# Mobile spider crane with its own carrier

**Who needs it**
- Installers of glazing, machines and stone who work in yards, halls and gardens that no lorry crane can enter.
- They order single machines from a small builder, and expect to repair them with catalogue parts.
- To lift, the crane stands on feet of its own. Its carrier brings it to the spot, then leaves, so that it can work elsewhere.

**Lifting**
- 720 kg at 5 m from the slewing axis; hook height 6 m.
- At least 290° of slewing without moving the machine.
- Site supply: 400 V, 16 A socket; 3 kW. No exhaust while lifting.
- No load or leg may drop if a hose bursts or power fails.

**Getting there**
- Stowed, at most 4.3 m long, 1.3 m wide and 2.7 m high, for industrial doors.
- At most 2,000 kg complete, for the customers' trailers.
- At least 2 km/h without a socket; 15 % ramps; turning radius at most 1.5 m at the machine's middle. Paving must not be scuffed.

**On site**
- At most 0.3 N/mm² under any foot.
- One trained person drives, sets up and lifts, standing clear of the machine.
- A stop button on either part stops both while they are together.
- Rain, mud, −10 to +40 °C.
- EN 12999 guides load holding, limiting and stopping.

**Making it**
- 20 a year.
- Build cost at most €45,000, with no dedicated tooling.
- The maker is a steel fabricator with a hydraulics bench. It cuts plate up to 20 mm thick, and can machine nothing longer than 1 m.

The designer's answer:

## What 720 kg at 5 m asks of the feet

I budget 1,580 kg: about 370 for the carrier, 260 for the boom and 950 for frame, legs and column. The carrier has left when the crane lifts, so only those 950 kg hold it down. To balance at all, the feet must stand 720 × 5.05 / (720 + 950) = 2.2 m from the middle.

| Legs | Result |
|---|---|
| Beams sliding sideways out of the frame in one stage | at 1.3 m wide and with 0.3 m of overlap, reach only 1.65 m from the middle |
| Folding legs of fixed length | with the foot 2.49 m along the leg and the pin 0.57 m up, over 3 m high stowed |
| Folding legs with a sliding inner leg | 2.3 m high stowed; chosen |

Each leg swings 55° outward, where the stroke of its 150 mm swing cylinder ends, folds down and extends by 770 mm. The feet then stand 2.6 m from the middle both ways. Over an end, 950 × 2.6 = 2,470 kg m stands against 720 × 2.45 = 1,760 kg m, or 2,200 in a 25 % overload test. At 60° the feet would be only 2.4 m out lengthways: 2,290 would stand against 1,900, and that test would tip it.

The load and boom make 7.06 kN × 5.0 m + 5 = 40.3 kN m about the slewing axis. Towards one corner the far foot goes light, and the near one bears 40.3 / 3.7 = 10.9 kN; I reckon with 11.2. Three consequences follow:

- **Inner leg**, 146 × 70 × 4.76 tube: 11.2 × 1.10 m = 12.3 kN m at the mouth, over 69,000 mm³ = 180 MPa.
- **Leg cylinder**, 70 bore: 11.2 × 2.44 / 0.346 m = 79 kN, or 206 bar. The oil is shut in by a check valve rated at 350 bar.
- **Frame corner**: 11.2 × 2.6 = 29 kN m. At 55° of swing, 82 % of it goes into the end members, so these get 7.94 mm walls and the rails 6.35.

Four more cylinders would extend the legs by power. To save cost I leave them out unless the buyer asks for them: the operator draws the inner legs out by hand on plastic-faced screws and pins them at one of four lengths. At the shortest, the feet stand only 1.9 m out sideways, and 720 kg at 5 m would tip the crane: 950 × 1.9 = 1,810 kg m against 720 × 3.1 = 2,230.

## A boom that fits under a door

Two extensions would need strokes of 1,710 mm and, with some 400 of overlap, a closed boom of 2.1 m. Folded down 71° from its pin at 2,330, its end would lie at 345, below the carrier's deck at 606. Three extensions with strokes of 1,040, 1,140 and 1,240 keep the hook pin at 787. Stowing the boom level would put its cylinders 2.68 m up, almost touching the door.

The extensions are hot-finished S355 sections. At this length we cannot machine them, so acetal pads, shims and guide screws take up the scatter. One valve section feeds all three cylinders, which saves cost but lets them run in any order. The worst case is the third extension run out alone at the load limit: (43 − 2.5) / 2.90 m × 1.36 m = 19 kN m, over 87,000 mm³ = 220 MPa. I allow 237.

## Turning without a rotary union

A range of 325° satisfies the brief, so the hoses can hang in a loop instead of passing through a rotary union. A spur pinion would need a strong brake. I use a hardened worm on a bronze wheel, 38 to 1, with a lead angle of 4.6°. The post under the column is 130 mm in diameter at the upper bearing, with a 63.5 bore: 40.3 kN m / 203,400 mm³ = 198 MPa. That calls for 42CrMo4. Two switches slow and stop the slew, and a pin meets a block at 164° each way.

## What each axis needs and gets

| Axis | Needs | Gets |
|---|---|---|
| Wheels | 15 % ramp + 10 % rolling: 3.9 kN | 4 × 300 N m / 0.225 m = 5.3 kN |
| Steering | about 0.7 kN m, estimated | 13.8 kN × 137 mm = 1.9 kN m at full lock |
| Leg swing | under 0.1 kN m with the leg upright | 1.3 kN m |
| Leg lift | 79 kN held | 80 kN at 210 bar |
| Slew | 3° out of level: 40 × sin 3° = 2.1 kN m | 180 N m × 38 × 0.44 = 3.0 kN m |
| Boom lift | 41 × cos 30° / 0.258 m = 138 kN | 102 bore, 210 bar: 170 kN |
| Telescope, pulling in | 19 kN of pad drag, estimated | 26 kN |

The lift cylinder's stroke of 595 mm takes the boom to 70° above level.

## The carrier

Tracks scuff paving when they turn. Four lugged tyres on two bought hydraulic axles do so far less. Steering one axle by 30° gives a radius of 1,376 / tan 30° = 2.4 m; steering both gives 688 / tan 30° = 1.2 m. A 7.6 kW petrol engine drives it.

Two conical pegs and four guides draw carrier and frame together from 23 mm along and 17 mm across. Four pins lock them. The bracket cheeks hang 125 mm below the deck line, and the legs can raise the frame about 270, so the carrier drives out freely.

## Pieces at twenty a year

| Family | Material | Process |
|---|---|---|
| Frame rails, end members, beams | S355 hollow section | sawn, welded, painted |
| Brackets, outer legs | S355 plate | laser cut, folded, welded, zinc plated |
| Inner legs | S355 hollow section | sawn, jig drilled, zinc plated |
| Carrier chassis | S235 and S355 | laser cut, folded, welded, galvanised |
| Column, outer boom | S355 plate | laser cut, folded, welded, painted |
| Post, worm, pins | 42CrMo4 | turned |
| Worm wheel | phosphor bronze | turned, hobbed |
| Leg and lift cylinders | S355 honed tube and bar | turned, welded |
| Slide pads | acetal | milled from bar |

No piece needs a casting pattern or a press tool. Tabs and slots locate many of the plates, and hollow parts have vents for the zinc bath. Axles, engine, pumps, valves, bearings, and the telescope, steering and swing cylinders are bought.

## Power, hoses and interlocks

A 3 kW mains motor drives the crane's pump: 4.2 cm³ × about 1,430 rpm = 6.0 L/min. One of 5.8 cm³ would be faster, but at the rated load it would take 170 bar × 8.3 L/min / 600 / 0.85 / 0.87 = 3.2 kW from the socket. Radio receivers control both parts, and an eight-pole docking connector joins their stop circuits. A sleeve carries the boom's hoses up the column and along the boom, with one free loop for slewing and another for the first extension. A relay feeds the leg valves only while the boom is stowed and all four leg pins are in. An unpinned leg could slide under load, so on each leg a switch on a strap faces the pin's tip beyond the far wall; until it sees the pin, the leg cylinders stand still and the boom stays at rest. Further switches on each leg see whether it is swung and drawn right out. The boom must stay at rest until all four legs are; that circuit has to be worked out. The limiter reads the lift cylinder's pressure.

## Assembly and service

1. Build the carrier from deck to wheels, then fit its valves, engine, tank and battery.
2. Lower the column, with its worm wheel, into the empty slew housing, then screw in the worm from the end.
3. Fit the lift cylinder and the nested boom.
4. Bolt crane and power pack to the frame, then add brackets, legs, leg cylinders and inner legs.
5. Lower the frame on to the carrier and pin it.

With the boom stowed, the slew motor comes off without freeing the slew. The cabinet's hood lifts off while its walls and hoses stay.

## Check against the brief

| Target | Verdict |
|---|---|
| 720 kg at 5 m | reach met, 5.0 m; stability over an end is 2,470 / 1,760 = 1.4 with all legs right out; to be tested under overload, as is strength |
| Hook at 6 m | met, about 7.0 m |
| 290° slewing | met, 325° |
| 4.3 × 1.3 × 2.7 m | met, 3.87 × 1.16 × 2.43 m over the feet |
| 2,000 kg | met at the 1,580 kg budget; adding up the assemblies gives about 1,760, so to be weighed |
| 2 km/h, 15 % ramp | 2.3 km/h and 5.3 kN calculated; to be tested |
| Radius 1.5 m, no scuffing | radius met, 1.2 m; scuffing to be tested |
| 0.3 N/mm² under a foot | 11.2 kN / 43,200 mm² = 0.26 with 720 kg; missed if more is lifted close in, see below |
| 400 V, 3 kW, no exhaust | no exhaust, met; even at the 210 bar relief the pump takes 210 bar × 6.0 L/min / 600 / 0.85 = 2.47 kW, which is 2.47 / 0.87 = 2.84 kW from the socket, and valves and controls about 0.1 more: only 2 % under the limit on assumed efficiencies, so 3 kW isn't shown; to be worked out with the makers' figures and measured, with a smaller pump if it fails |
| Loads and legs held | valves on the cylinders, a switch on each leg pin, worm on the slew; missed until the slew has its brake; then to be tested |
| One person, standing clear | met for driving and lifting, by radio; missed in setting up, as legs and pins are drawn by hand; the buyer is to say whether that may be done with both pumps stopped, or powered legs and pins are worth their cost and weight |
| Either stop button stops both | wired so; to be tested |
| Weather, EN 12999 | to be tested and assessed |
| €45,000, no tooling | no dedicated tooling; not costed, so parts and hours have to be priced before release. Hand-drawn legs, unmachined sections, bought small cylinders and the shared valve section serve it |

Two weak spots stay open. The leg cylinders' pressure margin is small: the 25 % overload test would put about 206 × 49.1 / 40.3 = 250 bar in one, and its tube, welds and rod have to be worked out for that. And 17 mm is a tight target for docking by radio; if trials show that drivers miss it, the guides must splay wider.

A third is a miss. The worm's self-locking depends on friction, so the worm needs a spring-applied brake of at least 2,100 N m / 38 = 55 N m on its free end, as the tank leaves no room for one on the motor. How the worm reaches it through a sealed cap, and what releases it when the crane slews, have to be worked out.

The limiter judges the load only by the lift cylinder's pressure, not by the reach. With the boom drawn in and level, it lets through 41 / 1.66 = 25 kN. That would put about 15 kN on the near foot, or 0.35 N/mm², and about 275 bar in its leg cylinder. The rating therefore stays at 720 kg at every reach, but so far only the operator keeps to it. The limiter must also read the boom's length and angle and cut out above 720 kg; how closely is to be tested. For that, a length sensor whose line passes the saddles of all three extensions has to be worked out, and how the limiter reckons the load from the three readings.

Not yet in the model that follows, and holding up its release: the limiter's new inputs, the slew brake, the circuit that holds the boom until all legs are right out, and the buyer's answer. The pricing and the leg cylinders' strength sums hold it up too.

design.py (build123d, millimetres) builds the pieces and their assembly, and ends with product, the parts list, where each made piece names the folder of its shop programs. Part 1 of 7:

FILE: design.py
"""Spider crane on four folding legs, docked on its wheeled carrier; stowed, legs upright and boom folded down."""
import math
from functools import cache

from build123d import *


# ---------------------------------------------------------------- stock and fits
T2, T3, T5, T6, T8, T10, T13, T19 = 1.9, 3.04, 4.76, 6.35, 7.94, 9.53, 12.7, 19.05  # sheet and plate as stocked
BEND_R = {T2: 2, T3: 4, T5: 8, T10: 22}  # inside radius on the brake
PIN_PLAY = 0.3  # a pin in a laser-cut lug
PIN_FLAT = 0.45  # times its diameter, from a pin's axis to the flat that keeps it from turning in its lugs
FLAT_L = 10.5  # of that flat on a pin that runs in bushes: it lies in the last lug only
GREASE_WAY, NIPPLE_D, NIPPLE_THREAD, GREASE_HOLE = 7, 8, 8, 4  # along a pin, M8 x 1 at its mouth, and out to the bush
PIN_FIT = 0.04  # f7: comes off every pin that runs in a bush
CLIP_PLAY = 0.5  # along a pin, for the width of its welded fork
BEARING_FIT, CUP_FIT = 0.02, 0.03  # k5 to m5, added to a journal under a cone; N7, taken off a seat round a cup
SLOT_PLAY = 0.3  # a welded tab or boss in its cut-out
CLEARANCE = {3: 3.4, 4: 4.5, 5: 5.5, 6: 6.6, 8: 9, 10: 11, 12: 13.5, 14: 14.5, 16: 17.5, 20: 21}
PITCH = {3: 0.5, 4: 0.7, 5: 0.8, 6: 1, 8: 1.25, 10: 1.5, 12: 1.75, 16: 2, 20: 2.5, 24: 3}
CLINCH = {4: (5.4, 7.9, 2), 6: (8.7, 11, 4)}  # self-clinching nuts: hole, outside, height
CIRCLIP = {20: (19, 1.2, 1.3, 4, 2.5), 30: (28.6, 1.5, 1.6, 5, 3.5), 40: (37.5, 1.75, 1.85, 6, 4.5), 50: (47, 2, 2.15, 6.9, 5.5)}  # DIN 471: groove, ring, slot, lug, land
BUSH = {30: (34, 30), 40: (44, 40), 50: (55, 40)}  # ISO 3547 wrapped bushes: outside, length

# ---------------------------------------------------------------- frame
SWING_X, SWING_Y = 1110, 453  # the four swing pins
DECK_Z = 606  # top of the carrier, underside of the frame
RAIL_W, RAIL_H = 88.9, 165.1
RAIL_MID, RAIL_TOP = DECK_Z + RAIL_H / 2, DECK_Z + RAIL_H
RAIL_L, CROSS_L = 2 * SWING_X - RAIL_W, 2 * SWING_Y - RAIL_W
SWING_TUBE_L, END_WALL = 224, T8  # the end members take most of the legs' moment
BEAM_W, BEAM_H, BEAM_X = 101.6, 139.7, 222  # cross beams under the crane
CRANE_RIB_Y, CRANE_RIB_H = 156, 94  # between the beams, beside the hub's bolts
BEARER, BEARER_X, BEARER_HOLE_Y = 50.8, (-850, -400), 380  # under the power pack
LUG_X, LUG_Y, DOCK_PIN_Z, DOCK_PIN_D = 610, 464, 556, 25
GUIDE_X, GUIDE_Y, GUIDE_W, GUIDE_DROP, GUIDE_TIP = 415, 451, 62, 48, (14, -98)  # the guides reach below switches and lugs, and catch the deck 17 to either side
PEG_D, PEG_H, PEG_CONE, PEG_TIP, PEG_SPIGOT = 48, 60, 45, 4, 16  # docking pegs under the crane beams; their cones catch it 23 fore and aft
PEG_WELD = 4  # the weld lies in a chamfer and is dressed flush, so that the beam comes down on the deck
LINK_Y, LINK_Z, LINK_OUT, LINK_HOLES = 100, 670, 27, [(-32, 0), (32, 0)]  # the docking connector, behind the rear crane beam
DOCK_PLAY = 2  # round pegs and pins, where the two weldments meet
SWITCH_X, SWITCH_Y, SWITCH_HOLES = 900, 479, (-20, 20)
SWITCH_DROP, SWITCH_REACH = 50.5, 102.5  # its nose faces the lobe of a hinge plate, which leaves it as the leg swings out
LOBE_R, LOBE_ROOT, LOBE_ANGLES = 107, 94, (20, 8)  # from the swing pin, outboard of the tail's middle; it stands proud of the cheeks' corners and clears the end of the deck
WIRE_HOLE, WIRE_IN_X, WIRE_IN_Y, WIRE_OUT_X = 20, 815, 470, 560  # the leg switches' cables run inside the rails
PACK_X0, PACK_X1, PACK_HALF = -1000, -215, 405
PACK_Z = RAIL_TOP + T6

# ---------------------------------------------------------------- legs
SWING, SWING_STROKE = 54.8, 150  # degrees outward, where the swing cylinder's stroke ends; at 60 the feet would stand too far in lengthways for the overload test
RIB_PIN_X, RIB_PITCH, CLEVIS, CLEVIS_TAB, GUARD_X = 80, 70, (118, 113), 30, 191  # the swing cylinders lie one over the other between three ribs; their pins, from the swing pin
RIB_LEVELS = [RAIL_MID + k * RIB_PITCH for k in (-1, 0, 1)]
RIB_GRIP, SWING_PORTS, ELBOW_REACH, END_SWITCH_Z, END_SWITCH_L = 2 * RIB_PITCH + T8, (90, 270), 22, 222, 52
SELECTOR_Z, SELECTOR_HOLES = 725, [(-122, 0), (122, 0)]
SWING_PIN_D, LEG_PIN_D = 50, 30
SWING_EYE = 60  # the width of a swing cylinder's eyes
THRUST_H, THRUST_PLAY = 15.7, 1.2
HINGE_Z = (SWING_TUBE_L / 2 + THRUST_H + THRUST_PLAY / 2, 157)  # inner faces of the two pairs of hinge plates, from the rail's middle
SWING_GRIP = 2 * (HINGE_Z[1] + T10)
THROAT_X, THROAT_HALF, CHEEK_TAIL, TAB_X = 58, 114, -80, 120
LEG_X, LEG_Z, LEAN, LEG_LIFT = 157, 568, 2, 95  # the leg's pin from the swing pin, its lean when stowed, its travel
RAM_Z = 967  # the cylinder's lower pin, above the swing pin
EAR_X, EAR_Z = -136, 1242  # its upper pin, along the leg
# That pin has play along the leg. The leg's weight hangs it at the lower end, also at the end of the stroke; only a foot that bears brings it up, and the rod's eye within range of a switch
LOST_MOTION, FOOT_SWITCH_LEAN, FOOT_SWITCH_GAP = 5, 25, 6
INNER_W, INNER_D, INNER_TOP = 146.05, 69.85, 1740
CHANNEL_X, CHANNEL_Y = INNER_W / 2 + 0.8 + T5, INNER_D / 2 + 0.8 + T5  # half sizes of the outer leg
CHANNEL_GAP, CHANNEL_Z0, CHANNEL_Z1 = 51.2, -20, 1393
CHEEK_Y = CHANNEL_Y + T6 + T10 - T8  # inner face of a cheek
LEG_GRIP = 2 * (CHEEK_Y + T8)
BOSS_D = 50.8
CROSS_PIN_D, CROSS_PIN_Z, EXTENSIONS = 20, 895, (0, 340, 555, 770)
PIN_PLATE_Z, BRIDGE_Z, STOP_BLOCK_Z, STOP_BLOCK_L = 909, 480, 100, 50
REACH_SWITCH_Z, REACH_SWITCH_L, REACH_SWITCH_SUNK = 846, 45, 0.8  # of range 4: it sees the stop block at 0.8 to 2.4 when the inner leg is right out, but not the leg's wall at 5.6 to 7.2
PIN_STRAP, PIN_SWITCH_Z = (24, 20, 26), 12  # the strap's inner half width, inner height and length along the leg; the switch's face from the pin plate, 1.7 off the tip of a cross pin that is right in
GLIDE_Z, GLIDE_PROUD = (60, 1365), 0.6  # plastic-faced screws at heel and mouth carry the inner leg's own weight; the foot's load bears on the opposite walls
LEG_PIN_RECESS, LEG_GREASE_Z = (18, 10), 16  # round the nipple in a pin's head; the grease comes out this far from the middle
CHEEK_CLAMP, CLAMP_OUT = (45, 914), 22  # the screw of the hoses' clamp, and the hoses from it
STOP_SCREWS = [(x, STOP_BLOCK_Z + EXTENSIONS[-1] + 3) for x in (-10, 10)]  # the block's edge meets their shanks
STEM_H, STEM_END = 41.275, 396
STEM_Z = INNER_TOP - STEM_H / 2
BALL_X, BALL_D, BALL_DROP, BALL_STUDS = 56, 40, 36, 20  # the ball from the stem's end plate, the foot from the ball, the length of both threads
FOOT_D, SOLE_D, SOLE_H, FOOT_PCD = 240, 255, 22, 170
DROOP = 46

# Cylinders, along z from the lower pin: bore, outside, rod, pin, sleeve, eye, eye's width, sleeve's length, the tube's mouth, and the gland's nose, which goes between the lugs.
# Run right out, the guide rings of piston and rod are still 73 apart in the legs and 84 in the lift cylinder
LEG_RAM = dict(bore=69.85, od=82.55, rod=44.45, pin=30, sleeve=38, eye=60.325, wide=2 * CHANNEL_Y - 1, long=2 * CHEEK_Y - 1, mouth=762, nose=76, top=781, thread=75, grease=LEG_GREASE_Z)
LIFT_RAM = dict(bore=101.6, od=114.3, rod=50.8, pin=40, sleeve=48, eye=76.2, wide=89, long=128, mouth=734, nose=86, top=770, thread=105, grease=40)
BASE_TAIL, BASE_FACE, BASE_SPIGOT, BASE_PORT_Z = 36, 48, 4, 36
PISTON_Z, GLAND_H, GLAND_RIM, GLAND_THREAD = 58.1, 48, 9, 16
SKIRT_Z, PISTON_PLAY = BASE_FACE + BASE_SPIGOT + 0.1, 0.3  # the piston's skirt reaches down round its nut; its steel clears the bore
RING_Z, SEAL_Z = SKIRT_Z + 3, SKIRT_Z + 24  # lower edges of the piston's grooves
PISTON_NUT, NUT_ROOM, PISTON_RING = 24, 46, (22, 3.4, 2)  # the O-ring in the piston's bore: its groove's place, width and depth
HEAD_PORT = 44  # below the tube's mouth
PORT_D, PORT_H, PORT_HOLE, PORT_THREAD, VALVE_T, PIPE_D, PIPE_WALL, PIPE_JOG = 22, 12, 12, 14, 24, 9.525, 1.5, 14
SEAL_W, SEAL_H, SEAL_GROOVE, RING_W, RING_H = 5, 7, 8, 2.5, 15
ROD_PLAY, WIPER_LIP = 0.25, 3  # the rod runs in a guide ring and clears the gland's steel; the wiper's housing is open
EYE_SOCKET = 9

# ---------------------------------------------------------------- crane
SLEW_X, SLEW = 42, 325  # the working range, between the slew switch's two stops
HUB_OD, HUB_FLANGE, HUB_PCD, HUB_Z0, CASE_Z, CASE_H = 228.6, 304.8, 272, 632, 790, 88.9
HUB_SEAT_Z, HUB_WASHER = DECK_Z + BEAM_H + T19, 3  # the flange's underside; the M16 bolts enter it by 1.4 diameters
CASE_AF, CASE_BORE, CASE_BOLT_R, CASE_BOLT_SINK, COVER_BOLT_R = 258, 210, 120, 23, 118
CASE_TOP, CASE_PAD = CASE_Z + CASE_H, (78, 3)
CASE_BOLTS = [a * s for a in (22.5, 67.5, 105) for s in (1, -1)]
COVER_BOLTS = (45, 125, -125, -45)
CASE_DOWELS, DOWEL_D, DOWEL_SUNK = ((0, -117), (0, 117)), 8, 12  # take the worm's thrust
CASE_TURN = -35  # the worm lies askew, so that its motor passes under the tank
# A hardened worm on a bronze wheel. 3000 N m gives 76 MPa of shear at the teeth's roots and 570 MPa on their flanks (DIN 3996)
MODULE, TEETH, WORM_D, WHEEL_FACE, BACKLASH = 5, 38, 62, 50, 0.3  # 38 to 1, self-locking
LEAD_ANGLE = math.degrees(math.asin(MODULE / WORM_D))
WORM_LEAD = math.pi * MODULE / math.cos(math.radians(LEAD_ANGLE))
WHEEL_D = TEETH * WORM_LEAD / math.pi
WORM_X, WORM_Z = -(WHEEL_D + WORM_D) / 2, 835
WORM_HALF, WORM_NECK, WORM_SHOULDER = 40, 62, 87
WORM_COLLAR = WORM_D - 2 * MODULE - 1  # passes the wheel's tips, so that the worm is screwed in last
WORM_SHIM = 1  # the shims under cap and flange set the worm's end play
# SAE J744 A two-bolt flange, and a 25 mm shaft with an 8 x 7 key to DIN 6885
MOTOR_PILOT, MOTOR_PILOT_H, MOTOR_BOLTS, MOTOR_EAR = 82.55, 7, [(-53.2, 0), (53.2, 0)], 14
MOTOR_SHAFT, MOTOR_SHAFT_L, MOTOR_KEY, MOTOR_KEY_TOP, WORM_SOCKET = 25, 54, 8, 15.5, 34
MOTOR_PORTS, PORT_RISE = (52, 78), 35
CAP_W, CAP_H, CAP_HOLES, CAP_SINK = 104, 88, [(a, b) for a in (-42, 42) for b in (-31, 31)], 11
BIG_BEARING, SMALL_BEARING = (130, 200, 45, 34), (45, 75, 20, 15.5)  # 32026 and 32009: bore, outside, width, cup's width
CAGE_OUT, CAGE_ROOM, CAP_RECESS = 0.07, 68, 3.5  # a cage stands out behind its cup by so much of the bearing's width; shims, cap and flange leave the worm's cages this bore
WORM_END = WORM_SHOULDER + SMALL_BEARING[2]
CAP_FACE, CASE_SIDE = WORM_END + WORM_SHIM, WORM_X - CAP_W / 2 - 2
UPPER_CUP_Z, LOWER_CUP_Z = 747, 680
WHEEL_Z0, WHEEL_Z1, WHEEL_BORE = UPPER_CUP_Z + BIG_BEARING[2], 868, 136
WHEEL_FIT, POST_TAPER = 0.06, 8  # the wheel is shrunk on and carries a third of the peak torque by that; a taper joins its seat to the bearing's
KEYS, KEY_W, KEY_H, KEY_L, KEY_SUNK, KEY_PROUD, KEY_Z = 4, 20, 12, 63, 7.5, 4.9, 833  # DIN 6885; four low ones, as two of 36 x 20 would cut through the wheel's hub
POST_Z0, POST_Z1, POST_D, POST_BORE, POST_THREAD, POST_SPIGOT = 610, 1017, 150, 63.5, 125, 120
COVER_H, COVER_RIM = 33, 14
# Two switches look through the hub at the post, and each loses it at a pocket near either end of the range. The lower one slows the slew to a creep,
# which takes 4.9 degrees from full speed, and the upper one stops it
POST_TURN, SLEW_SWITCH_R, SLEW_SWITCH_L, POCKET_H, SLOW_DOWN = -360 / TEETH, 67, 73, 22, 9.5
POCKETS = [(z, round(BIG_BEARING[0] * math.sin(math.radians(180 - SLEW / 2 + early))), deep) for z, early, deep in ((732, 0, 7), (696, SLOW_DOWN, 12))]  # height, length, depth
# Should they fail, a pin in the post meets the flank of a block in the hub, which keeps clear of the bearings' cages
HUB_BORE, DOG_TURN, DOG_D, DOG_L, DOG_R, DOG_Z, SLEW_END = 190.5, -65, 20, 45, 82, 714, 164
BLOCK_R, BLOCK_H, BLOCK_SCREWS_Z = 69, 50.8, (DOG_Z - 13, DOG_Z + 13)
DOG_PIN, DOG_HOLE = DOG_D + 0.015, DOG_D - 0.03  # m6 in P7
COLUMN_Z, COLUMN_Y = POST_Z1 + T19, 64.5  # foot and inner face of the side plates
SIDE_T, BACK_T, LINER_T, LINER_TOP = T13, T10, T13, 1160  # a liner doubles the front edge of each side from the foot up to the cylinder: 205 MPa there with 720 kg at full reach
FRONT_EDGE = ((82, COLUMN_Z), (100, 1105, 200), (156, 1205, 40))
PIVOT_X, PIVOT_Z, LOWER_X, LOWER_Z = -70, 2330, 109, 1216  # boom pin and cylinder pin, from the slew axis
BACK_X, BACK_LEAN, BACK_L = -82, 2.6, 1200
WEB = ((60, COLUMN_Z + 2.2), (5, 1150), (-95, 2150))  # the front web, behind the cylinder
CRANE_PIN_D = 40
HOSE_HOLE_D, HOSE_HOLE_Z = 56, 1440  # through web and back, for the lift cylinder's hoses
STOW, LUFF = 71, 141  # degrees below level, and travel
LUG_U, LUG_V, BOOM_LUG_Y = 316, 6, 45
HEAD_SWITCH, NOSE_D, LUG_LOBE = (-104, 2248), 12, (66, -56, 12)  # the switch looks through the column at a lobe of the stowed boom's lug
BOOM_V0, BOOM_H, BOOM_W, BOOM_R = 63, 209.6, 139.7, 12
BOOM_TOP, BOOM_MID = BOOM_V0 + BOOM_H, BOOM_V0 + BOOM_H / 2
MOUTH_TOP, MOUTH_BOTTOM, MOUTH_BEVEL = 1465, 1523, 10
STROKES, WALLS = (1040, 1140, 1240), (T6, T6, T6, T8)  # the most loaded extension keeps the longest overlap; the walls from the outer boom inward
# The extensions run out in any order. Each wall bears what the load limiter lets pass with that extension alone run out: 223 MPa at most, in the third.
# They are of hot-finished hollow section: width, depth, end on the centre line
SECTIONS, SECTION_R, HEEL_U = ((114.3, 184.15, 1535), (88.9, 158.75, 1575), (63.5, 133.35, 1690)), 9.525, 4
# Greased angle pads lie in the corners, on top at each heel and underneath at each mouth, and lead weight and side load straight into the webs
PAD_L, PAD_W, PAD_T, PAD_STUDS, STUD_IN, PAD_RELIEF = 100, 30, 6.1, (-12, 12), 15, (13, 0.6)  # the studs and the relief are measured from the web
PAD_R = (BOOM_R, 4)  # their backs, in the boom and in the extensions
# The sections are not machined, so a pad's web is thinner than the gap. Behind each mouth pad goes the shim that leaves 0.2 to 0.5 of play, none to two of this gauge or thinner ones,
# and the pad follows it in its slots; at the heels, guide screws take up the play. That suits sections 1.7 wider or narrower on each side
PAD_WEB, PAD_FLANGE, PAD_FLOAT, PAD_SLOT, SHIM_H, SHIM_STUD = 4.2, 28, 1.7, 10.2, 18, 90  # the shim's own stud lies this far behind the pad's middle
HEEL_PAD_U, MOUTH_PAD_U = HEEL_U + 4 + PAD_L / 2, (1470, 1500, 1535)  # mouths: the boom and the first two extensions
PLUG_D, PLUG_L, PLUG_IN = 16, 12, 38  # guide screws, tapped through the whole wall, take up the play in the unloaded corners and beside the heel pads
HEEL_PLUG_U, BOTTOM_PLUGS, MOUTH_PLUG_U, TOP_PLUGS = 30, ((-18, 18), (0,), (0,)), (1425, 1450, 1495), ((-24, 24), (0,), (0,))
SIDE_PLUG_U = ((1314, 1388), MOUTH_PLUG_U[1:2], MOUTH_PLUG_U[2:])
COLLAR_U, COLLAR_DEEP, COLLAR_SIDE, COLLAR_RISE = (1526, 1558), 22, 14, 36  # under the mouths of the first two extensions
CLAMP_U, CLAMP_V, BACK_CLAMP, CLAMP_RING = (150, 400, 880), 128, (560, -14), (36, 27)  # the screws of the sleeve's clamps, on boom and column; the sleeve from its screw
ROD_STUB, ROD_BLOCK_L, ROD_BLOCK_TOP, ROD_PORTS = 20, 54, 28, (14, 40)  # the second cylinder's rod feeds the third through a block beyond its saddle
TELE_V, TELE_Y, TELE_OD, TELE_BORE, TELE_ROD, TELE_SPIGOT = 315, 70, 60, 50, 30, 40
TELE_L, TELE_PORTS, TELE_GLANDS, TELE_PISTON = (1290, 1290, 1320), (-300, -370), (60, 60, 15), 50  # the third has its gland in a long neck
ELBOWS, UNIONS = ((36, 72), (-6, 38)), (-36, 36)  # on the telescope valve: place along it and reach; places
# Each saddle bears its cylinders' full 39 kN: the first two are of two plates welded together, and the third lies between the horns of the head plates
SADDLE_U, SADDLE_T, SADDLE_HOLE, NOTCH_R = (1474, 1532, 1620), (2 * T19, 2 * T13, T19), 42.5, 37
# The barrels hang on their saddles between ball washers, and find their line by acetal guides at their far ends: a yoke for the first two, which slides on the boom, and a shoe
# for the third, which slides between them
BALL_WASHER, BARREL_NUT, GUIDE_ROOM, GUIDE_SCREWS = (58, 7, 60), 9, 1, (-16, 16)  # the washers' outside, the height of a pair, and the radius of their faces
GUIDE_SLEEVE = (9, 15, 1.5)  # steel sleeves take the screws' preload off the acetal: outside, flange and its height
SHOULDER_U = [SADDLE_U[0] - BALL_WASHER[1] - TELE_L[0], SADDLE_U[0] - BALL_WASHER[1], SADDLE_U[1] - BALL_WASHER[1]]
TELE_OUT = [44, SADDLE_U[1] - SHOULDER_U[1], SADDLE_U[2] - SHOULDER_U[2]]  # from a barrel's shoulder to its rod's
TELE_STUB = [SADDLE_T[k] + 2 * BALL_WASHER[1] + BARREL_NUT + 1 for k in (0, 0, 1)]  # from a barrel's seat to the end of its thread
ANCHOR_U, ANCHOR_PLUG = 33, (60, 240)  # the first heel pad is greased through the plug in the anchor's cheek
SIDE_PLATE_U, SIDE_PLATE_V = 585, (82, 172)  # doubles the boom's webs over its lugs
HOOK_U, HOOK_V = 1655, 66
ANGLE_SWITCH_U, ANGLE_SWITCH_V = 250, 204  # on the boom's far side; it tells whether raising or lowering shortens the reach

# ---------------------------------------------------------------- power pack
TANK_X, TANK_Y, TANK_L, TANK_W, TANK_Z0, TANK_Z1 = -419, -70, 442, 320, 890, 1192
TANK_SCREWS = [(x, z) for x in (-200, 200) for z in (967, 1135)]
TANK_FEET, SIGHT_Z, DRAIN_AT = (-90, 90), (1075, 1151), (110, -90)
LID_UNITS = {"filler": (-106, -60, 50), "suction": (-13, 55, 44), "return": (99, -60, 56)}  # x, y, hole
CABINET_X, CABINET_Y, CABINET_L, CABINET_W, CABINET_H, HOOD_LIP = -780, -132, 270, 386, 384, 30
WALL_SCREWS, HOOD_SCREWS = ([(x, z) for x in (-115, 115) for z in rows] for rows in ((70, 300), (CABINET_H - 18,)))  # the walls stay, with the hoses in them; the hood lifts off alone
CABINET_FEET, CABINET_SLOT, SLOT_AT = (-110, 110), (176, 76), (60, 72)
EARTH_AT, HOOD_EARTH, GROUND_AT = (-890, -60), (-70, 60), (160, -52)  # on the pack plate, under the hood, on the engine deck
GROMMETS, TEST_POINT_AT, STOP_AT, AERIAL_AT = ((-68, 335), (-68, 130)), (22, 302), (80, -60), (100, 120)
MOTOR_X, MOTOR_Y, MOTOR_Z, MOTOR_H = -653, 235, 1075, 100  # IEC 100L: shaft shoulder, shaft height
MOTOR_FEET = [(x, y) for x in (-63, -203) for y in (-80, 80)]
STAND_X, STAND_L = MOTOR_X - 133, 270
STAND_FEET = [(s * (STAND_L / 2 + 26), y) for s in (-1, 1) for y in (-70, 70)]
SHELF_X, SHELF_Y, SHELF_L, SHELF_W, SHELF_Z = -968, -115, 430, 64, 932
SHELF_FEET = (-SHELF_L / 2 - 22, SHELF_L / 2 + 22)
BOX_L, BOX_W, BOX_H, BOX_LID, BOX_LUG, BOX_SHIFT = 220, 100, 58, 16, 122, 70
BOARD_L, BOARD_W, BOARD_T, BOARD_Z = 176, 86, 1.6, 10
GLAND_L, TERMINAL_Z = 20, 22
# One gland for each cable of a receiver: the box's end, y, z, outside, bore, and the board's terminals that it reaches
GLANDS = {"supply": (-1, 21, 34, 22, 10, [(-81, 16.5)]), "loom": (-1, -25, 34, 29, 18, [(-64, -26), (-28, -26), (36, -26), (81, 0), (-12, 0), (45, 2)]),
          "stop": (1, -22, 24, 16, 7, [(-81, -4)]), "link": (1, -22, 44, 16, 7, [(-81, -11), (81, -19)]), "own": (1, 22, 34, 16, 7, [(68, 17)])}  # own: the crane's aerial, the carrier's engine
BOARD_HOLES = [(x, y) for x in (-83, 0, 83) for y in (-38, 38)]
BOX_SCREWS = [(x, y) for x in (-101, 101) for y in (-41, 41)]
FOOT_T = 6  # the feet of the bought units that M6 screws hold
PACK_UNITS = {"bank": (-780, -190, [(x, y) for x in (-90, 90) for y in (-85, 85)]), "supply": (-780, 12, [(-104, 0), (104, 0)]),
              "contactor": (-335, 180, [(-80, 0), (80, 0)]), "dump": (-410, -310, [(-145, 0), (145, 0)]), "inlet": (-330, 300, [(-48, 0), (48, 0)]),
              "junction": (-786, -50, [(-79, 0), (79, 0)]), "tilt": (-780, 104, [(-34, 0), (34, 0)])}
STARTER_L, STARTER_GLANDS = 140, [(y, z) for z in (40, 85) for y in (28, -28)]  # to motor, supply, junction box and pack plate
JUNCTION_L, JUNCTION_H, SOCKETS = 142, 44, [(-19 * k, y) for y in (-19, 0, 19) for k in range(-3, 4)]

# ---------------------------------------------------------------- carrier
AXLE_X, TRACK, TYRE_R, TYRE_W, LUGS, STEER = 688, 788, 225, 240, 13, 30
WHEEL_PCD, HUB_FACE, RIM_DISC = 101.6, 8, 5
DECK_L, DECK_W, DECK_LIP = 2000, 896, 28
UNDER_DECK = DECK_Z - T3
BOLSTER_W, BOLSTER_L, TABLE_Z0, TABLE_Z1 = 256, DECK_W - 2 * (T3 + T10), 528, 556
TABLE_D, TABLE_OUTER_PCD, TABLE_INNER_PCD = 250, 222, 150  # turntables
SPINE_W, SPINE_H, DECK_END, DRUM_D = 76.2, 44.45, (38.1, 25.4, 3), 203.2
BAY_X, BAY_Y, BAY_Z = 232, 400, 287  # inside of the engine bay, top of its deck
FLOOR = ((-232, 262), (-195, 210), (90, 210), (232, 268))
CRADLE_X, CRADLE_Y, CRADLE_Z, ARCH_X, AXLE_PAD_Z, AXLE_PAD_Y, AXLE_BOLT_X = 122, 215, 454, 108, 273.5, 180, 60
STEER_ARM, STEER_ANCHOR, STEER_PIN_D, STEER_STROKE = 165, 262, 20, 170
STEER_Z = (CRADLE_Z + TABLE_Z0) / 2
STEER_LUG_HALF, STEER_LUG_NOSE = 32, 24  # the lugs lie between two gussets, which lead the cylinder's force past the bulkhead into deck and bolster
ENGINE_X, ENGINE_Y = -30, -215
ENGINE_BOLTS = [(x, y) for x in (-85, 85) for y in (-75, 75)]
BAY_UNITS = {"oil": (-100, 155, [(-95, 0), (95, 0)]), "battery": (115, 150, [(0, -94), (0, 94)])}
BAY_RECEIVER = (0, 325)
BLOCK_STUBS, OIL_HOLES = (-74, -38, -2, 34), ((ENGINE_X, -10), (-192, -330))
BULKHEAD_HOLES = {110: ((-290, 380), (290, 380)), 80: ((100, 420), (-40, 495))}
BLOCK_HOLES = [(y, z) for y in (-60, 20) for z in (345, 410)]
PANEL_STOP = (-284, 497)
KEY_AT, ARCH_HOLE, FUSE_AT, CRADLE_WEB_Y = (150, 400), (-158, 406), (-48, 426), 198
AXLE_PORT, TOP_STUBS = (-176, 40, 72), (5, 35)  # the axles' ports point up, and the rear one's hoses arch over from the top of the valve block
COOLER_AT, COOLER_L, COOLER_H, COOLER_PORTS = (-45, 362), 190, 160, (330, 400)  # on the front bulkhead
BYPASS_AT, BYPASS_HOLES = (-21.5, 506), [(0, -22), (0, 22)]
# To be pushed or docked, the carrier needs its bypass valve open, its brakes lifted with the hand pump on the far guard, and the needle valve on each steering cylinder open
BYPASS_PORT, BRAKE_PORT, BRAKE_STUBS = 23.5, (-176, 0, 60), ((0, 325, 100, -1), (-80, 429, 100, 1), (-80, 429, 60, 1))  # on the travel block, pointing down or up: rear brake, front brake, hand pump
STEER_PORTS, STEER_TAILS, TAIL_H = (60, 140), (-16, 16), 14
VENT_D = 12  # hollow sections drain and breathe in the zinc bath

UP = (Align.CENTER, Align.CENTER, Align.MIN)
DOWN = (Align.CENTER, Align.CENTER, Align.MAX)


# ================================================================ sketch helpers
def polar(r, angle):
    return r * math.cos(math.radians(angle)), r * math.sin(math.radians(angle))


def ring_of(r, count, start=0):
    return [polar(r, start + 360 * k / count) for k in range(count)]


def joined(stretches):
    """A face from its corners in turn; each is one point, or the start, middle and end of an arc."""
    edges = []
    for here, following in zip(stretches, stretches[1:] + stretches[:1]):
        if len(here) == 3:
            edges.append(Edge.make_three_point_arc(*here))
        if (following[0] - here[-1]).length > 1e-6:
            edges.append(Edge.make_line(here[-1], following[0]))
    face = Face(Wire(edges))
    return face if face.normal_at().Z > 0 else -face


def outline(*corners):
    """A face through corners (x, y), or (x, y, radius) where they are rounded."""
    points, stretches = [Vector(*c[:2]) for c in corners], []
    for k, (corner, p) in enumerate(zip(corners, points)):
        if len(corner) < 3 or not corner[2]:
            stretches.append([p])
            continue
        a, b = (points[k - 1] - p).normalized(), (points[(k + 1) % len(points)] - p).normalized()
        half, r = math.acos(a.dot(b)) / 2, corner[2]
        stretches.append([p + a * (r / math.tan(half)), p + (a + b).normalized() * (r / math.sin(half) - r), p + b * (r / math.tan(half))])
    return joined(stretches)


def belt(*circles):
    """The face inside a band laid anticlockwise round circles (x, y, radius); a negative radius is a hollow, none a corner."""
    circles, ways, stretches = [(*c, 0)[:3] for c in circles], [], []
    for (x0, y0, r0), (x1, y1, r1) in zip(circles, circles[1:] + circles[:1]):
        ways.append(math.atan2(y1 - y0, x1 - x0) - math.acos((r0 - r1) / math.hypot(x1 - x0, y1 - y0)))
    for k, (x, y, r) in enumerate(circles):
        sweep = (ways[k] - ways[k - 1]) % math.tau - (math.tau if r < 0 else 0)
        stretches.append([Vector(x + r * math.cos(a), y + r * math.sin(a)) for a in (ways[k - 1] + sweep * f for f in ((0, 0.5, 1) if r else (0,)))])
    return joined(stretches)


def folded(t, *points, r=None):
    """The section of a folded sheet: the points follow one face, and the metal lies to their left."""
    r, path, near, far = r or BEND_R[t], [Vector(*p) for p in points], [], []
    lefts = [Vector(-(b - a).Y, (b - a).X).normalized() for a, b in zip(path, path[1:])]
    for k, p in enumerate(path):
        a, b = lefts[max(k - 1, 0)], lefts[min(k, len(lefts) - 1)]
        q, turn = p + (a + b) * (t / (1 + a.dot(b))), a.cross(b).Z
        radii = (0, 0) if abs(turn) < 1e-9 else (r + t, r) if turn > 0 else (r, r + t)
        near.append((p.X, p.Y, radii[0]))
        far.append((q.X, q.Y, radii[1]))
    return outline(*near, *far[::-1])


def box_section(w, h, wall, r=None):
    """A hollow section with corners of twice its wall, or of radius r."""
    r = r or 2 * wall
    with BuildSketch() as section:
        RectangleRounded(w, h, r)
        RectangleRounded(w - 2 * wall, h - 2 * wall, r - wall, mode=Mode.SUBTRACT)
    return section.sketch


def discs(d, points):
    """Circles of diameter d, to cut as holes."""
    return [Face(Wire.make_circle(d / 2, Plane((x, y, 0)))) for x, y in points]


def pin_holes(d, points, angle=0, keyed=True):
    """Holes for a pin; keyed ones take its flat, which faces that angle."""
    if not keyed:
        return discs(d + PIN_PLAY, points)
    r, x = (d + PIN_PLAY) / 2, PIN_FLAT * d + PIN_PLAY / 2
    y = math.sqrt(r * r - x * x)
    return [Pos(*point) * Rot(0, 0, angle) * joined([[Vector(x, y), Vector(-r, 0), Vector(x, -y)]]) for point in points]


def pin_slot(d, play, keyed):
    """For a pin at the origin that may move along y; the keyed one takes its flat, which faces x."""
    r, x = (d + PIN_PLAY) / 2, PIN_FLAT * d + PIN_PLAY / 2
    with BuildSketch() as slot:
        SlotCenterPoint((0, play / 2), (0, play), 2 * r)
        if keyed:
            with Locations((x, 0)):
                Rectangle(d, 2 * d, align=(Align.MIN, Align.CENTER), mode=Mode.SUBTRACT)
    return slot.sketch


def half_section(*points):
    """Points (radius, z), to revolve about Z."""
    return Plane.XZ * outline(*points)


def bushing(d, bore, z0, z1, outer=0.5, inner=0.5):
    """The half section of a ring with chamfered edges."""
    r, b = d / 2, bore / 2
    return half_section((b + inner, z0), (r - outer, z0), (r, z0 + outer), (r, z1 - outer), (r - outer, z1), (b + inner, z1), (b, z1 - inner), (b, z0 + inner))


def leg_ear(lift):
    """Where the leg cylinder's upper pin lies from its lower one, outward and up."""
    c, s = polar(1, LEAN + lift)
    return LEG_X + EAR_X * c + EAR_Z * s, LEG_Z - RAM_Z - EAR_X * s + EAR_Z * c


def swing_ear(swing):
    """Where the swing cylinder's rod pin lies from its pin in the ribs, outward and across."""
    c, s = polar(1, swing)
    return CLEVIS[0] * c + CLEVIS[1] * s - RIB_PIN_X, SWING_Y + CLEVIS[0] * s - CLEVIS[1] * c


def boom_ear(luff):
    """Where the lift cylinder's upper pin lies from its lower one, outward and up."""
    c, s = polar(1, luff - STOW)
    return PIVOT_X + LUG_U * c - LUG_V * s - LOWER_X, PIVOT_Z + LUG_U * s + LUG_V * c - LOWER_Z


LEG_RAM |= dict(closed=math.hypot(*leg_ear(0)), stroke=math.hypot(*leg_ear(LEG_LIFT)) - math.hypot(*leg_ear(0)))
LIFT_RAM |= dict(closed=math.hypot(*boom_ear(0)), stroke=math.hypot(*boom_ear(LUFF)) - math.hypot(*boom_ear(0)))


# ================================================================ frame
def wire_holes():
    """On a rail's underside and inner face; z points out."""
    return [at for s in (-1, 1) for at in (Pos(s * WIRE_IN_X, SWING_Y - WIRE_IN_Y, -RAIL_H / 2) * Rot(180, 0, 0), Pos(s * WIRE_OUT_X, RAIL_W / 2, 0) * Rot(-90, 0, 0))]


def grommet(hole, t):
    """For a wall that lies below z = 0."""
    r = hole / 2
    with BuildPart() as ring:
        revolve(half_section((r - 2.2, -t - 2), (r + 1, -t - 2), (r + 1, -t), (r, -t), (r, 0), (r + 3, 0), (r + 3, 2), (r - 2.2, 2)), Axis.Z)
    return ring.part


def make_rail():
    with BuildPart() as rail:
        extrude(Plane.YZ * box_section(RAIL_W, RAIL_H, T6), amount=RAIL_L / 2, both=True)
        with Locations(*[Pos(s * SWITCH_X + x, SWING_Y - SWITCH_Y, -RAIL_H / 2) for s in (-1, 1) for x in SWITCH_HOLES]):
            Cylinder(3, T6, align=UP, mode=Mode.SUBTRACT)  # M6 for the leg switches
        with Locations(*wire_holes()):
            Cylinder(WIRE_HOLE / 2, T6, align=DOWN, mode=Mode.SUBTRACT)
    return rail.part


def make_end_member():
    with BuildPart() as member:
        extrude(Plane.YZ * box_section(RAIL_W, RAIL_H, END_WALL), amount=CROSS_L / 2, both=True)
        with Locations(*[Pos(x, RAIL_W / 2, SELECTOR_Z - RAIL_MID) * Rot(90, 0, 0) for x, _ in SELECTOR_HOLES]):
            Cylinder(3, END_WALL, align=UP, mode=Mode.SUBTRACT)  # M6 for the selector valve
    return member.part


def make_end_rib():
    x = RIB_PIN_X - RAIL_W / 2
    with BuildPart() as rib:
        with BuildSketch():
            add(outline((0, -340), (10, -340, 5), (x + 28, 0, 150), (10, 340, 5), (0, 340)))
            add(pin_holes(STEER_PIN_D, [(x, 0)]), mode=Mode.SUBTRACT)
        extrude(amount=T8)
    return rib.part


def make_crane_beam():
    with BuildPart() as beam:
        extrude(Plane.YZ * box_section(BEAM_W, BEAM_H, T5), amount=CROSS_L / 2, both=True)
        with Locations((0, 0, -BEAM_H / 2)):
            Cylinder((PEG_D + DOCK_PLAY) / 2, T5, align=UP, mode=Mode.SUBTRACT)
        with Locations(*[Pos(LINK_Y + x, BEAM_W / 2, LINK_Z - DECK_Z - BEAM_H / 2) * Rot(90, 0, 0) for x, _ in LINK_HOLES]):
            Cylinder(3, T5, align=UP, mode=Mode.SUBTRACT)  # M6 for the docking plug
    return beam.part


def make_crane_rib():
    with BuildPart() as rib:
        Box(2 * BEAM_X - BEAM_W, CRANE_RIB_H, T10, align=(Align.CENTER, Align.MAX, Align.MIN))
    return rib.part


def make_crane_plate():
    with BuildPart() as plate:
        with BuildSketch():
            RectangleRounded(2 * BEAM_X + 56, 2 * CRANE_RIB_Y + 40, 20)
            Circle(HUB_OD / 2 + SLOT_PLAY, mode=Mode.SUBTRACT)
            with PolarLocations(HUB_OD / 2, 1, CASE_TURN + DOG_TURN):
                RectangleRounded(32, 24, 5, mode=Mode.SUBTRACT)  # passes the heads of the slew stop's screws
            add(discs(CLEARANCE[16], ring_of(HUB_PCD / 2, 8, CASE_TURN)), mode=Mode.SUBTRACT)
        extrude(amount=T19)
    return plate.part


def make_pack_bearer():
    with BuildPart() as bearer:
        extrude(Plane.YZ * box_section(BEARER, BEARER, T6), amount=CROSS_L / 2, both=True)
        with Locations(*[(s * BEARER_HOLE_Y, 0, BEARER / 2) for s in (-1, 1)]):
            Cylinder(3, T6, align=DOWN, mode=Mode.SUBTRACT)  # M6
    return bearer.part


def make_swing_tube():
    seat, deep, end = BUSH[SWING_PIN_D][0] / 2, BUSH[SWING_PIN_D][1], SWING_TUBE_L / 2
    with BuildPart() as tube:
        revolve(half_section((seat + 1, -end), (RAIL_W / 2 - 1, -end), (RAIL_W / 2, 1 - end), (RAIL_W / 2, end - 1), (RAIL_W / 2 - 1, end), (seat + 1, end),
                             (seat, end - 1), (seat, end - deep), (25.4, end - deep), (25.4, deep - end), (seat, deep - end), (seat, 1 - end)), Axis.Z)
        with Locations(Rot(90, 0, 0)):
            Cylinder(4, RAIL_W / 2, align=UP, mode=Mode.SUBTRACT)  # M8 x 1 for the grease nipple
    return tube.part


def make_corner_plate():
    """Ties rail, end member and swing tube together, on top and underneath."""
    with BuildPart() as plate:
        with BuildSketch():
            add(belt((0, 0, 54), (34, 100, 10), (12, 190, 10), (-12, 190, 10), (-92, 30, 10), (-92, -30, 10)))
            Circle((RAIL_W + SLOT_PLAY) / 2, mode=Mode.SUBTRACT)
        extrude(amount=T10)
    return plate.part


def make_rail_doubler():
    """Carries the rail's outer web on to the swing tube."""
    with BuildPart() as doubler:
        with BuildSketch():
            add(outline((0, -78), (0, 78), (-176, 78, 4), (-118, 0, 6), (-176, -78, 4)))
            add(discs(10, [(-36, -62), (-36, 62)]) + discs(24, [(0, 0)]), mode=Mode.SUBTRACT)  # vent and drain; room for the grease nipple
        extrude(amount=T5)
    return doubler.part


def make_end_doubler():
    """Carries the end member's outer web on to the swing tube, and shuts the corner."""
    with BuildPart() as doubler:
        extrude(outline((0, -78), (106, -78, 12), (106, 78, 12), (0, 78)), amount=T5)
    return doubler.part


def make_rail_pad():
    with BuildPart() as pad:
        with BuildSketch():
            RectangleRounded(132, 42, 8)
        extrude(amount=T5)
    return pad.part


def make_dock_lug():
    with BuildPart() as lug:
        with BuildSketch():
            add(belt((0, 0, 40), (56, DECK_Z - DOCK_PIN_Z), (-56, DECK_Z - DOCK_PIN_Z)))
            Circle((DOCK_PIN_D + PIN_PLAY) / 2, mode=Mode.SUBTRACT)
        extrude(amount=T19)
    return lug.part


def make_dock_guide():
    with BuildPart() as guide:
        extrude(Plane.YZ * folded(T10, (0, 0), (0, -GUIDE_DROP), GUIDE_TIP), amount=GUIDE_W / 2, both=True)
    return guide.part


def make_dock_peg():
    r, s = PEG_D / 2, (PEG_SPIGOT - SLOT_PLAY) / 2
    with BuildPart() as peg:
        revolve(half_section((0, -T3), (s - 0.5, -T3), (s, 0.5 - T3), (s, 0), (r - PEG_WELD, 0), (r, PEG_WELD), (r, PEG_H - PEG_CONE), (PEG_TIP / 2, PEG_H), (0, PEG_H)), Axis.Z)
    return peg.part


def make_link_plug():
    """Its nose points down, along -y, and floats to find the socket."""
    with BuildPart() as plug:
        add(footed(LINK_HOLES, 44, 50, 52))
        with Locations(Pos(0, 0, LINK_OUT) * Rot(90, 0, 0)):
            Cylinder(13, LINK_Z - DECK_Z - 10.5, align=UP)
    return plug.part


def make_link_socket():
    return panel_unit([(22, 0), (22, 22), (19, 22), (14.5, 16), (14.5, 10), (0, 10)])


# ================================================================ corner bracket
def hinge_levels():
    """The undersides of the four hinge plates, from the rail's middle."""
    return [-HINGE_Z[1] - T10, -HINGE_Z[0] - T10, *HINGE_Z]


def cheek_plate(keyed):
    low, high = RAIL_MID - THROAT_HALF, RAIL_MID + THROAT_HALF
    with BuildPart() as cheek:
        with BuildSketch():
            add(outline((CHEEK_TAIL, 481, 14), (196, 481, 26), (196, 880, 70), (-12, 1082, 66), (CHEEK_TAIL, 940, 120), (CHEEK_TAIL, high, 4),
                        (THROAT_X, high, 6), (THROAT_X, low, 6), (CHEEK_TAIL, low, 4)))
            with Locations(*[(TAB_X, RAIL_MID + z + T10 / 2) for z in hinge_levels()]):
                Rectangle(250, T10 + SLOT_PLAY, align=(Align.MAX, Align.CENTER), mode=Mode.SUBTRACT)
            add(pin_holes(LEG_PIN_D, [(LEG_X, LEG_Z), (0, RAM_Z)], 90, keyed) + discs(6, [CHEEK_CLAMP]), mode=Mode.SUBTRACT)  # M6
            add(discs(34, [(CLEVIS[0], RAIL_MID + s * RIB_PITCH / 2) for s in (-1, 1)]), mode=Mode.SUBTRACT)
            with Locations(*[(CLEVIS[0], z) for z in RIB_LEVELS]):
                Rectangle(CLEVIS_TAB + SLOT_PLAY, T8 + SLOT_PLAY, mode=Mode.SUBTRACT)  # the inboard cheek takes the clevis plates here
        extrude(amount=T8)
    return cheek.part


def make_cheek():
    return cheek_plate(False)


def make_inner_cheek():
    return cheek_plate(True)


def make_twin_clamp():
    """Its screw is at the origin; two hoses pass along x, one over the other."""
    with BuildPart() as clamp:
        with Locations((0, CLAMP_OUT / 2, 0)):
            Box(24, CLAMP_OUT + 20, FOOT_T, align=UP)
        with Locations((0, CLAMP_OUT, 0)):
            Box(24, 20, 46, align=UP)
        with Locations(*[Pos(0, CLAMP_OUT, z) * Rot(0, 90, 0) for z in (19.6, 33.6)]):
            Hole(6)
        Hole(CLEARANCE[6] / 2)
    return clamp.part


def hinge_plate(keyed):
    """Its horns reach through the cheeks' slots and stand proud for the weld; the plain plate has a lobe for the leg switch, and is turned over to bring that outboard."""
    y, inner = LEG_GRIP / 2 + 4, CHEEK_Y - SLOT_PLAY
    lobe = [(*polar(r, 180 - LOBE_ANGLES[k]), 3) for r, k in ((LOBE_ROOT, 0), (LOBE_R, 0), (LOBE_R, 1), (LOBE_ROOT, 1))]
    with BuildPart() as plate:
        with BuildSketch():
            add(outline((TAB_X, -y, 2), (TAB_X, -inner), (62, -inner, 3), (62, inner, 3), (TAB_X, inner), (TAB_X, y, 2),
                        (CHEEK_TAIL, y, 6), *([(-LOBE_ROOT, 24, 20)] if keyed else lobe), (-LOBE_ROOT, -24, 20), (CHEEK_TAIL, -y, 6)))
            add(pin_holes(SWING_PIN_D, [(0, 0)], 90, keyed), mode=Mode.SUBTRACT)
        extrude(amount=T10)
    return plate.part


def make_hinge_plate():
    return hinge_plate(False)


def make_hinge_key_plate():
    return hinge_plate(True)


def make_throat_plate():
    with BuildPart() as plate:
        with BuildSketch():
            Rectangle(2 * CHEEK_Y, 170)
            add(discs(24, [(0, -40), (0, 40)]), mode=Mode.SUBTRACT)
        extrude(amount=T8)
    return plate.part


def make_cheek_tie():
    """Stands on the top hinge plate, behind the cylinder's foot."""
    with BuildPart() as tie:
        with BuildSketch():
            Rectangle(2 * CHEEK_Y, 70, align=(Align.CENTER, Align.MIN))
            add(discs(VENT_D, [(0, 16)]), mode=Mode.SUBTRACT)
        extrude(amount=T6)
    return tie.part


def make_thrust_washer():
    with BuildPart() as washer:
        revolve(bushing(76.2, SWING_PIN_D + 0.5, 0, THRUST_H, 1, 1), Axis.Z)
    return washer.part


def pin_end(d, z):
    """From the circlip's groove at z out to the chamfered end."""
    groove, _, slot, _, land = CIRCLIP[d]
    r = (d - PIN_FIT) / 2
    return [(r, z), (groove / 2, z), (groove / 2, z + slot), (r, z + slot), (r, z + slot + land - 1), (r - 1, z + slot + land)]


def headed_pin(d, grip, head, high, flat=None):
    """The head bears at z = 0, the circlip at z = grip; the flat runs so far back from there, or up to the head."""
    end = pin_end(d, grip + CLIP_PLAY)
    with BuildPart() as pin:
        revolve(half_section((0, -high), (head / 2 - 1.5, -high), (head / 2, 1.5 - high), (head / 2, 0), (end[0][0], 0), *end, (0, end[-1][1])), Axis.Z)
        with Locations((PIN_FLAT * d, 0, grip - (flat or grip))):
            Box(d, d, 2 * grip, align=(Align.MIN, Align.CENTER, Align.MIN), mode=Mode.SUBTRACT)
    return pin.part


def grease_way(d, deep):
    """From a nipple at z = 0 down along a pin, and out to its side."""
    with BuildPart() as way:
        Cylinder(NIPPLE_D / 2, NIPPLE_THREAD, align=DOWN)
        Cylinder(GREASE_WAY / 2, deep + GREASE_HOLE, align=DOWN)
        with Locations(Pos(0, 0, -deep) * Rot(90, 0, 0)):
            Cylinder(GREASE_HOLE / 2, d, align=UP)
    return way.part


DRIFT_DEEP = 8


def hollow_end(d, grip):
    """The floor of the recess in a hollow pin, from its middle."""
    return pin_end(d, (grip + CLIP_PLAY) / 2)[-1][1] - DRIFT_DEEP


def hollow_pin(d, grip, flat=None):
    """A circlip at each end, and a recess for the drift; the flat runs so far in from the lower circlip, or all along."""
    half, floor = pin_end(d, (grip + CLIP_PLAY) / 2), hollow_end(d, grip)
    z = half[-1][1]
    half += [(d / 4 + 1, z), (d / 4, z - 1), (d / 4, floor), (0, floor)]
    with BuildPart() as pin:
        revolve(half_section(*[(r, -z) for r, z in half[::-1]], *half), Axis.Z)
        with Locations((PIN_FLAT * d, 0, flat - grip / 2 if flat else grip)):
            Box(d, d, 2 * grip, align=(Align.MIN, Align.CENTER, Align.MAX), mode=Mode.SUBTRACT)
    return pin.part


def make_swing_pin():
    return headed_pin(SWING_PIN_D, SWING_GRIP, 63.5, 7, FLAT_L)


LEG_PIN_HEAD = 5
LEG_NIPPLE_Z = LEG_PIN_RECESS[1] - LEG_PIN_HEAD


def make_leg_pin():
    with BuildPart() as pin:
        add(headed_pin(LEG_PIN_D, LEG_GRIP, 44.45, LEG_PIN_HEAD, FLAT_L))
        with Locations(Pos(0, 0, LEG_NIPPLE_Z) * Rot(180, 0, 0)):
            Cylinder(LEG_PIN_RECESS[0] / 2, LEG_PIN_RECESS[1], align=UP, mode=Mode.SUBTRACT)
            add(grease_way(LEG_PIN_D, LEG_GRIP / 2 - LEG_GREASE_Z - LEG_NIPPLE_Z), mode=Mode.SUBTRACT)
    return pin.part


def make_swing_cylinder_pin():
    return headed_pin(STEER_PIN_D, RIB_GRIP, 28.575, 4)


def make_clevis_plate():
    (x, y), face, tab = CLEVIS, CHEEK_Y + T8, CLEVIS_TAB / 2
    with BuildPart() as plate:
        with BuildSketch():
            add(outline((x - 38, face), (x - tab, face), (x - tab, face - 6), (x + tab, face - 6), (x + tab, face), (GUARD_X, face), (GUARD_X, y + 28), (x - 26, y + 28, 24)))
            add(pin_holes(STEER_PIN_D, [CLEVIS]), mode=Mode.SUBTRACT)
        extrude(amount=T8)
    return plate.part


def make_clevis_guard():
    with BuildPart() as guard:
        Box(96, RIB_GRIP, T5, align=UP)
    return guard.part


def make_leg_selector():
    """Ports: two from the valve bank at each end, eight to the cylinders on top."""
    with BuildPart() as block:
        add(footed(SELECTOR_HOLES, 220, 100, 56))
        with Locations(*[Pos(x, -50, 31) * Rot(90, 0, 0) for x in (-55, 55)]):
            Cylinder(20, 48, align=UP)
    return block.part

# ================================================================ outer and inner leg
def make_leg_channel():
    edge = CHANNEL_GAP / 2
    with BuildPart() as channel:
        extrude(Plane.XY.offset(CHANNEL_Z0) * folded(T5, (edge, -CHANNEL_Y), (CHANNEL_X, -CHANNEL_Y), (CHANNEL_X, CHANNEL_Y), (edge, CHANNEL_Y)), amount=CHANNEL_Z1 - CHANNEL_Z0)
        with Locations(Pos(CHANNEL_X, 0, GLIDE_Z[1]) * Rot(0, 90, 0)):
            Cylinder(PLUG_D / 2, T5, align=DOWN, mode=Mode.SUBTRACT)  # M16 x 1.5 for the glide screw; in the inboard channel the leg is greased through it
    return channel.part


def make_fish_plate():
    with BuildPart() as plate:
        with BuildSketch():
            add(outline((-66, -16, 10), (-22, -48, 20), (22, -48, 20), (66, -16, 10), (66, 118, 6), (34, 186, 5), (0, 130, 6), (-34, 186, 5), (-66, 118, 6)))
            Circle((BOSS_D + SLOT_PLAY) / 2, mode=Mode.SUBTRACT)
            with Locations((-46, 62), (46, 62)):
                SlotOverall(84, 16, rotation=90, mode=Mode.SUBTRACT)  # for slot welds
        extrude(amount=T6)
    return plate.part


def make_leg_boss():
    with BuildPart() as boss:
        revolve(bushing(BOSS_D, BUSH[LEG_PIN_D][0], 0.5 - CHEEK_Y, CHEEK_Y - 0.5), Axis.Z)
    return boss.part


def make_bridge_plate():
    with BuildPart() as plate:
        with BuildSketch():
            RectangleRounded(144, 124, 12)
        extrude(amount=T6)
    return plate.part


def make_pin_plate():
    with BuildPart() as plate:
        with BuildSketch():
            with Locations((0, PIN_PLATE_Z)):
                RectangleRounded(144, 164, 22)
            add(discs(CROSS_PIN_D + 0.5, [(0, CROSS_PIN_Z)]) + discs(6, STOP_SCREWS) + discs(NOSE_D, [(0, REACH_SWITCH_Z)]), mode=Mode.SUBTRACT)  # M6 for the stop screws, M12 x 1
        extrude(amount=T6)
    return plate.part


def make_switch_strap():
    """Spans the tip of the cross pin, and holds the pin switch."""
    x, high, length = PIN_STRAP
    with BuildPart() as strap:
        extrude(Plane.XZ * folded(T5, (-x, 0), (-x, high), (x, high), (x, 0)), amount=length / 2, both=True)
        Hole(NOSE_D / 2)  # M12 x 1
    return strap.part


def make_ear_plate():
    with BuildPart() as plate:
        with BuildSketch():
            add(belt((58, 1151, 14), (58, CHANNEL_Z1 - 18, 14), (-58, CHANNEL_Z1 - 18, 14), (-102, 1352, -28), (EAR_X, EAR_Z, 52), (-50, 1157, 20)))
            add(Pos(EAR_X, EAR_Z) * pin_slot(LEG_PIN_D, LOST_MOTION, False), mode=Mode.SUBTRACT)
        extrude(amount=T6)
    return plate.part


def lug_ring(d, outside, t, keyed):
    with BuildPart() as ring:
        with BuildSketch():
            Circle(outside / 2)
            add(pin_holes(d, [(0, 0)], keyed=keyed), mode=Mode.SUBTRACT)
        extrude(amount=t)
    return ring.part


def ear_ring(keyed):
    with BuildPart() as ring:
        with BuildSketch():
            with Locations((0, LOST_MOTION / 2)):
                Circle(33)
            add(pin_slot(LEG_PIN_D, LOST_MOTION, keyed), mode=Mode.SUBTRACT)
        extrude(amount=T10)
    return ring.part


def make_ear_ring():
    return ear_ring(False)


def make_ear_key_ring():
    return ear_ring(True)


def make_ear_bridge():
    """Between the ear plates; it holds the foot switch."""
    with BuildPart() as bridge:
        with BuildSketch():
            Rectangle(30, 2 * CHANNEL_Y)
            Circle(NOSE_D / 2, mode=Mode.SUBTRACT)  # M12 x 1
        extrude(amount=T6)
    return bridge.part


def make_inner_leg():
    with BuildPart() as leg:
        extrude(Plane.XY.offset(BOSS_D / 2) * box_section(INNER_W, INNER_D, T5), amount=INNER_TOP - T5 - BOSS_D / 2)
        with Locations(*[Pos(0, 0, CROSS_PIN_Z - out) * Rot(90, 0, 0) for out in EXTENSIONS]):
            Cylinder(CROSS_PIN_D / 2 + 0.25, INNER_D, mode=Mode.SUBTRACT)
        with Locations(Pos(-INNER_W / 2, 0, GLIDE_Z[0]) * Rot(0, 90, 0)):
            Cylinder(PLUG_D / 2, T5, align=UP, mode=Mode.SUBTRACT)  # M16 x 1.5 for the glide screw
    return leg.part


def make_stop_block():
    with BuildPart() as block:
        Box(36, STOP_BLOCK_L, T5, align=(Align.CENTER, Align.MAX, Align.MIN))
    return block.part


def make_leg_cap():
    with BuildPart() as cap:
        with BuildSketch():
            Rectangle(INNER_W, INNER_D)
            Circle(6, mode=Mode.SUBTRACT)  # drain for the plating bath
        extrude(amount=T5)
    return cap.part


def make_knee_plate():
    x, under = INNER_W / 2 - 2, INNER_TOP - STEM_H + 2
    with BuildPart() as plate:
        extrude(outline((-x, 1530, 6), (-x + 12, 1514, 5), (0, 1596, 6), (x - 12, 1514, 5), (x, 1530, 6), (x, under, 8), (330, under, 3), (296, STEM_Z, 4),
                        (330, INNER_TOP - 2, 3), (-x, INNER_TOP - 2, 4)), amount=T5)
    return plate.part
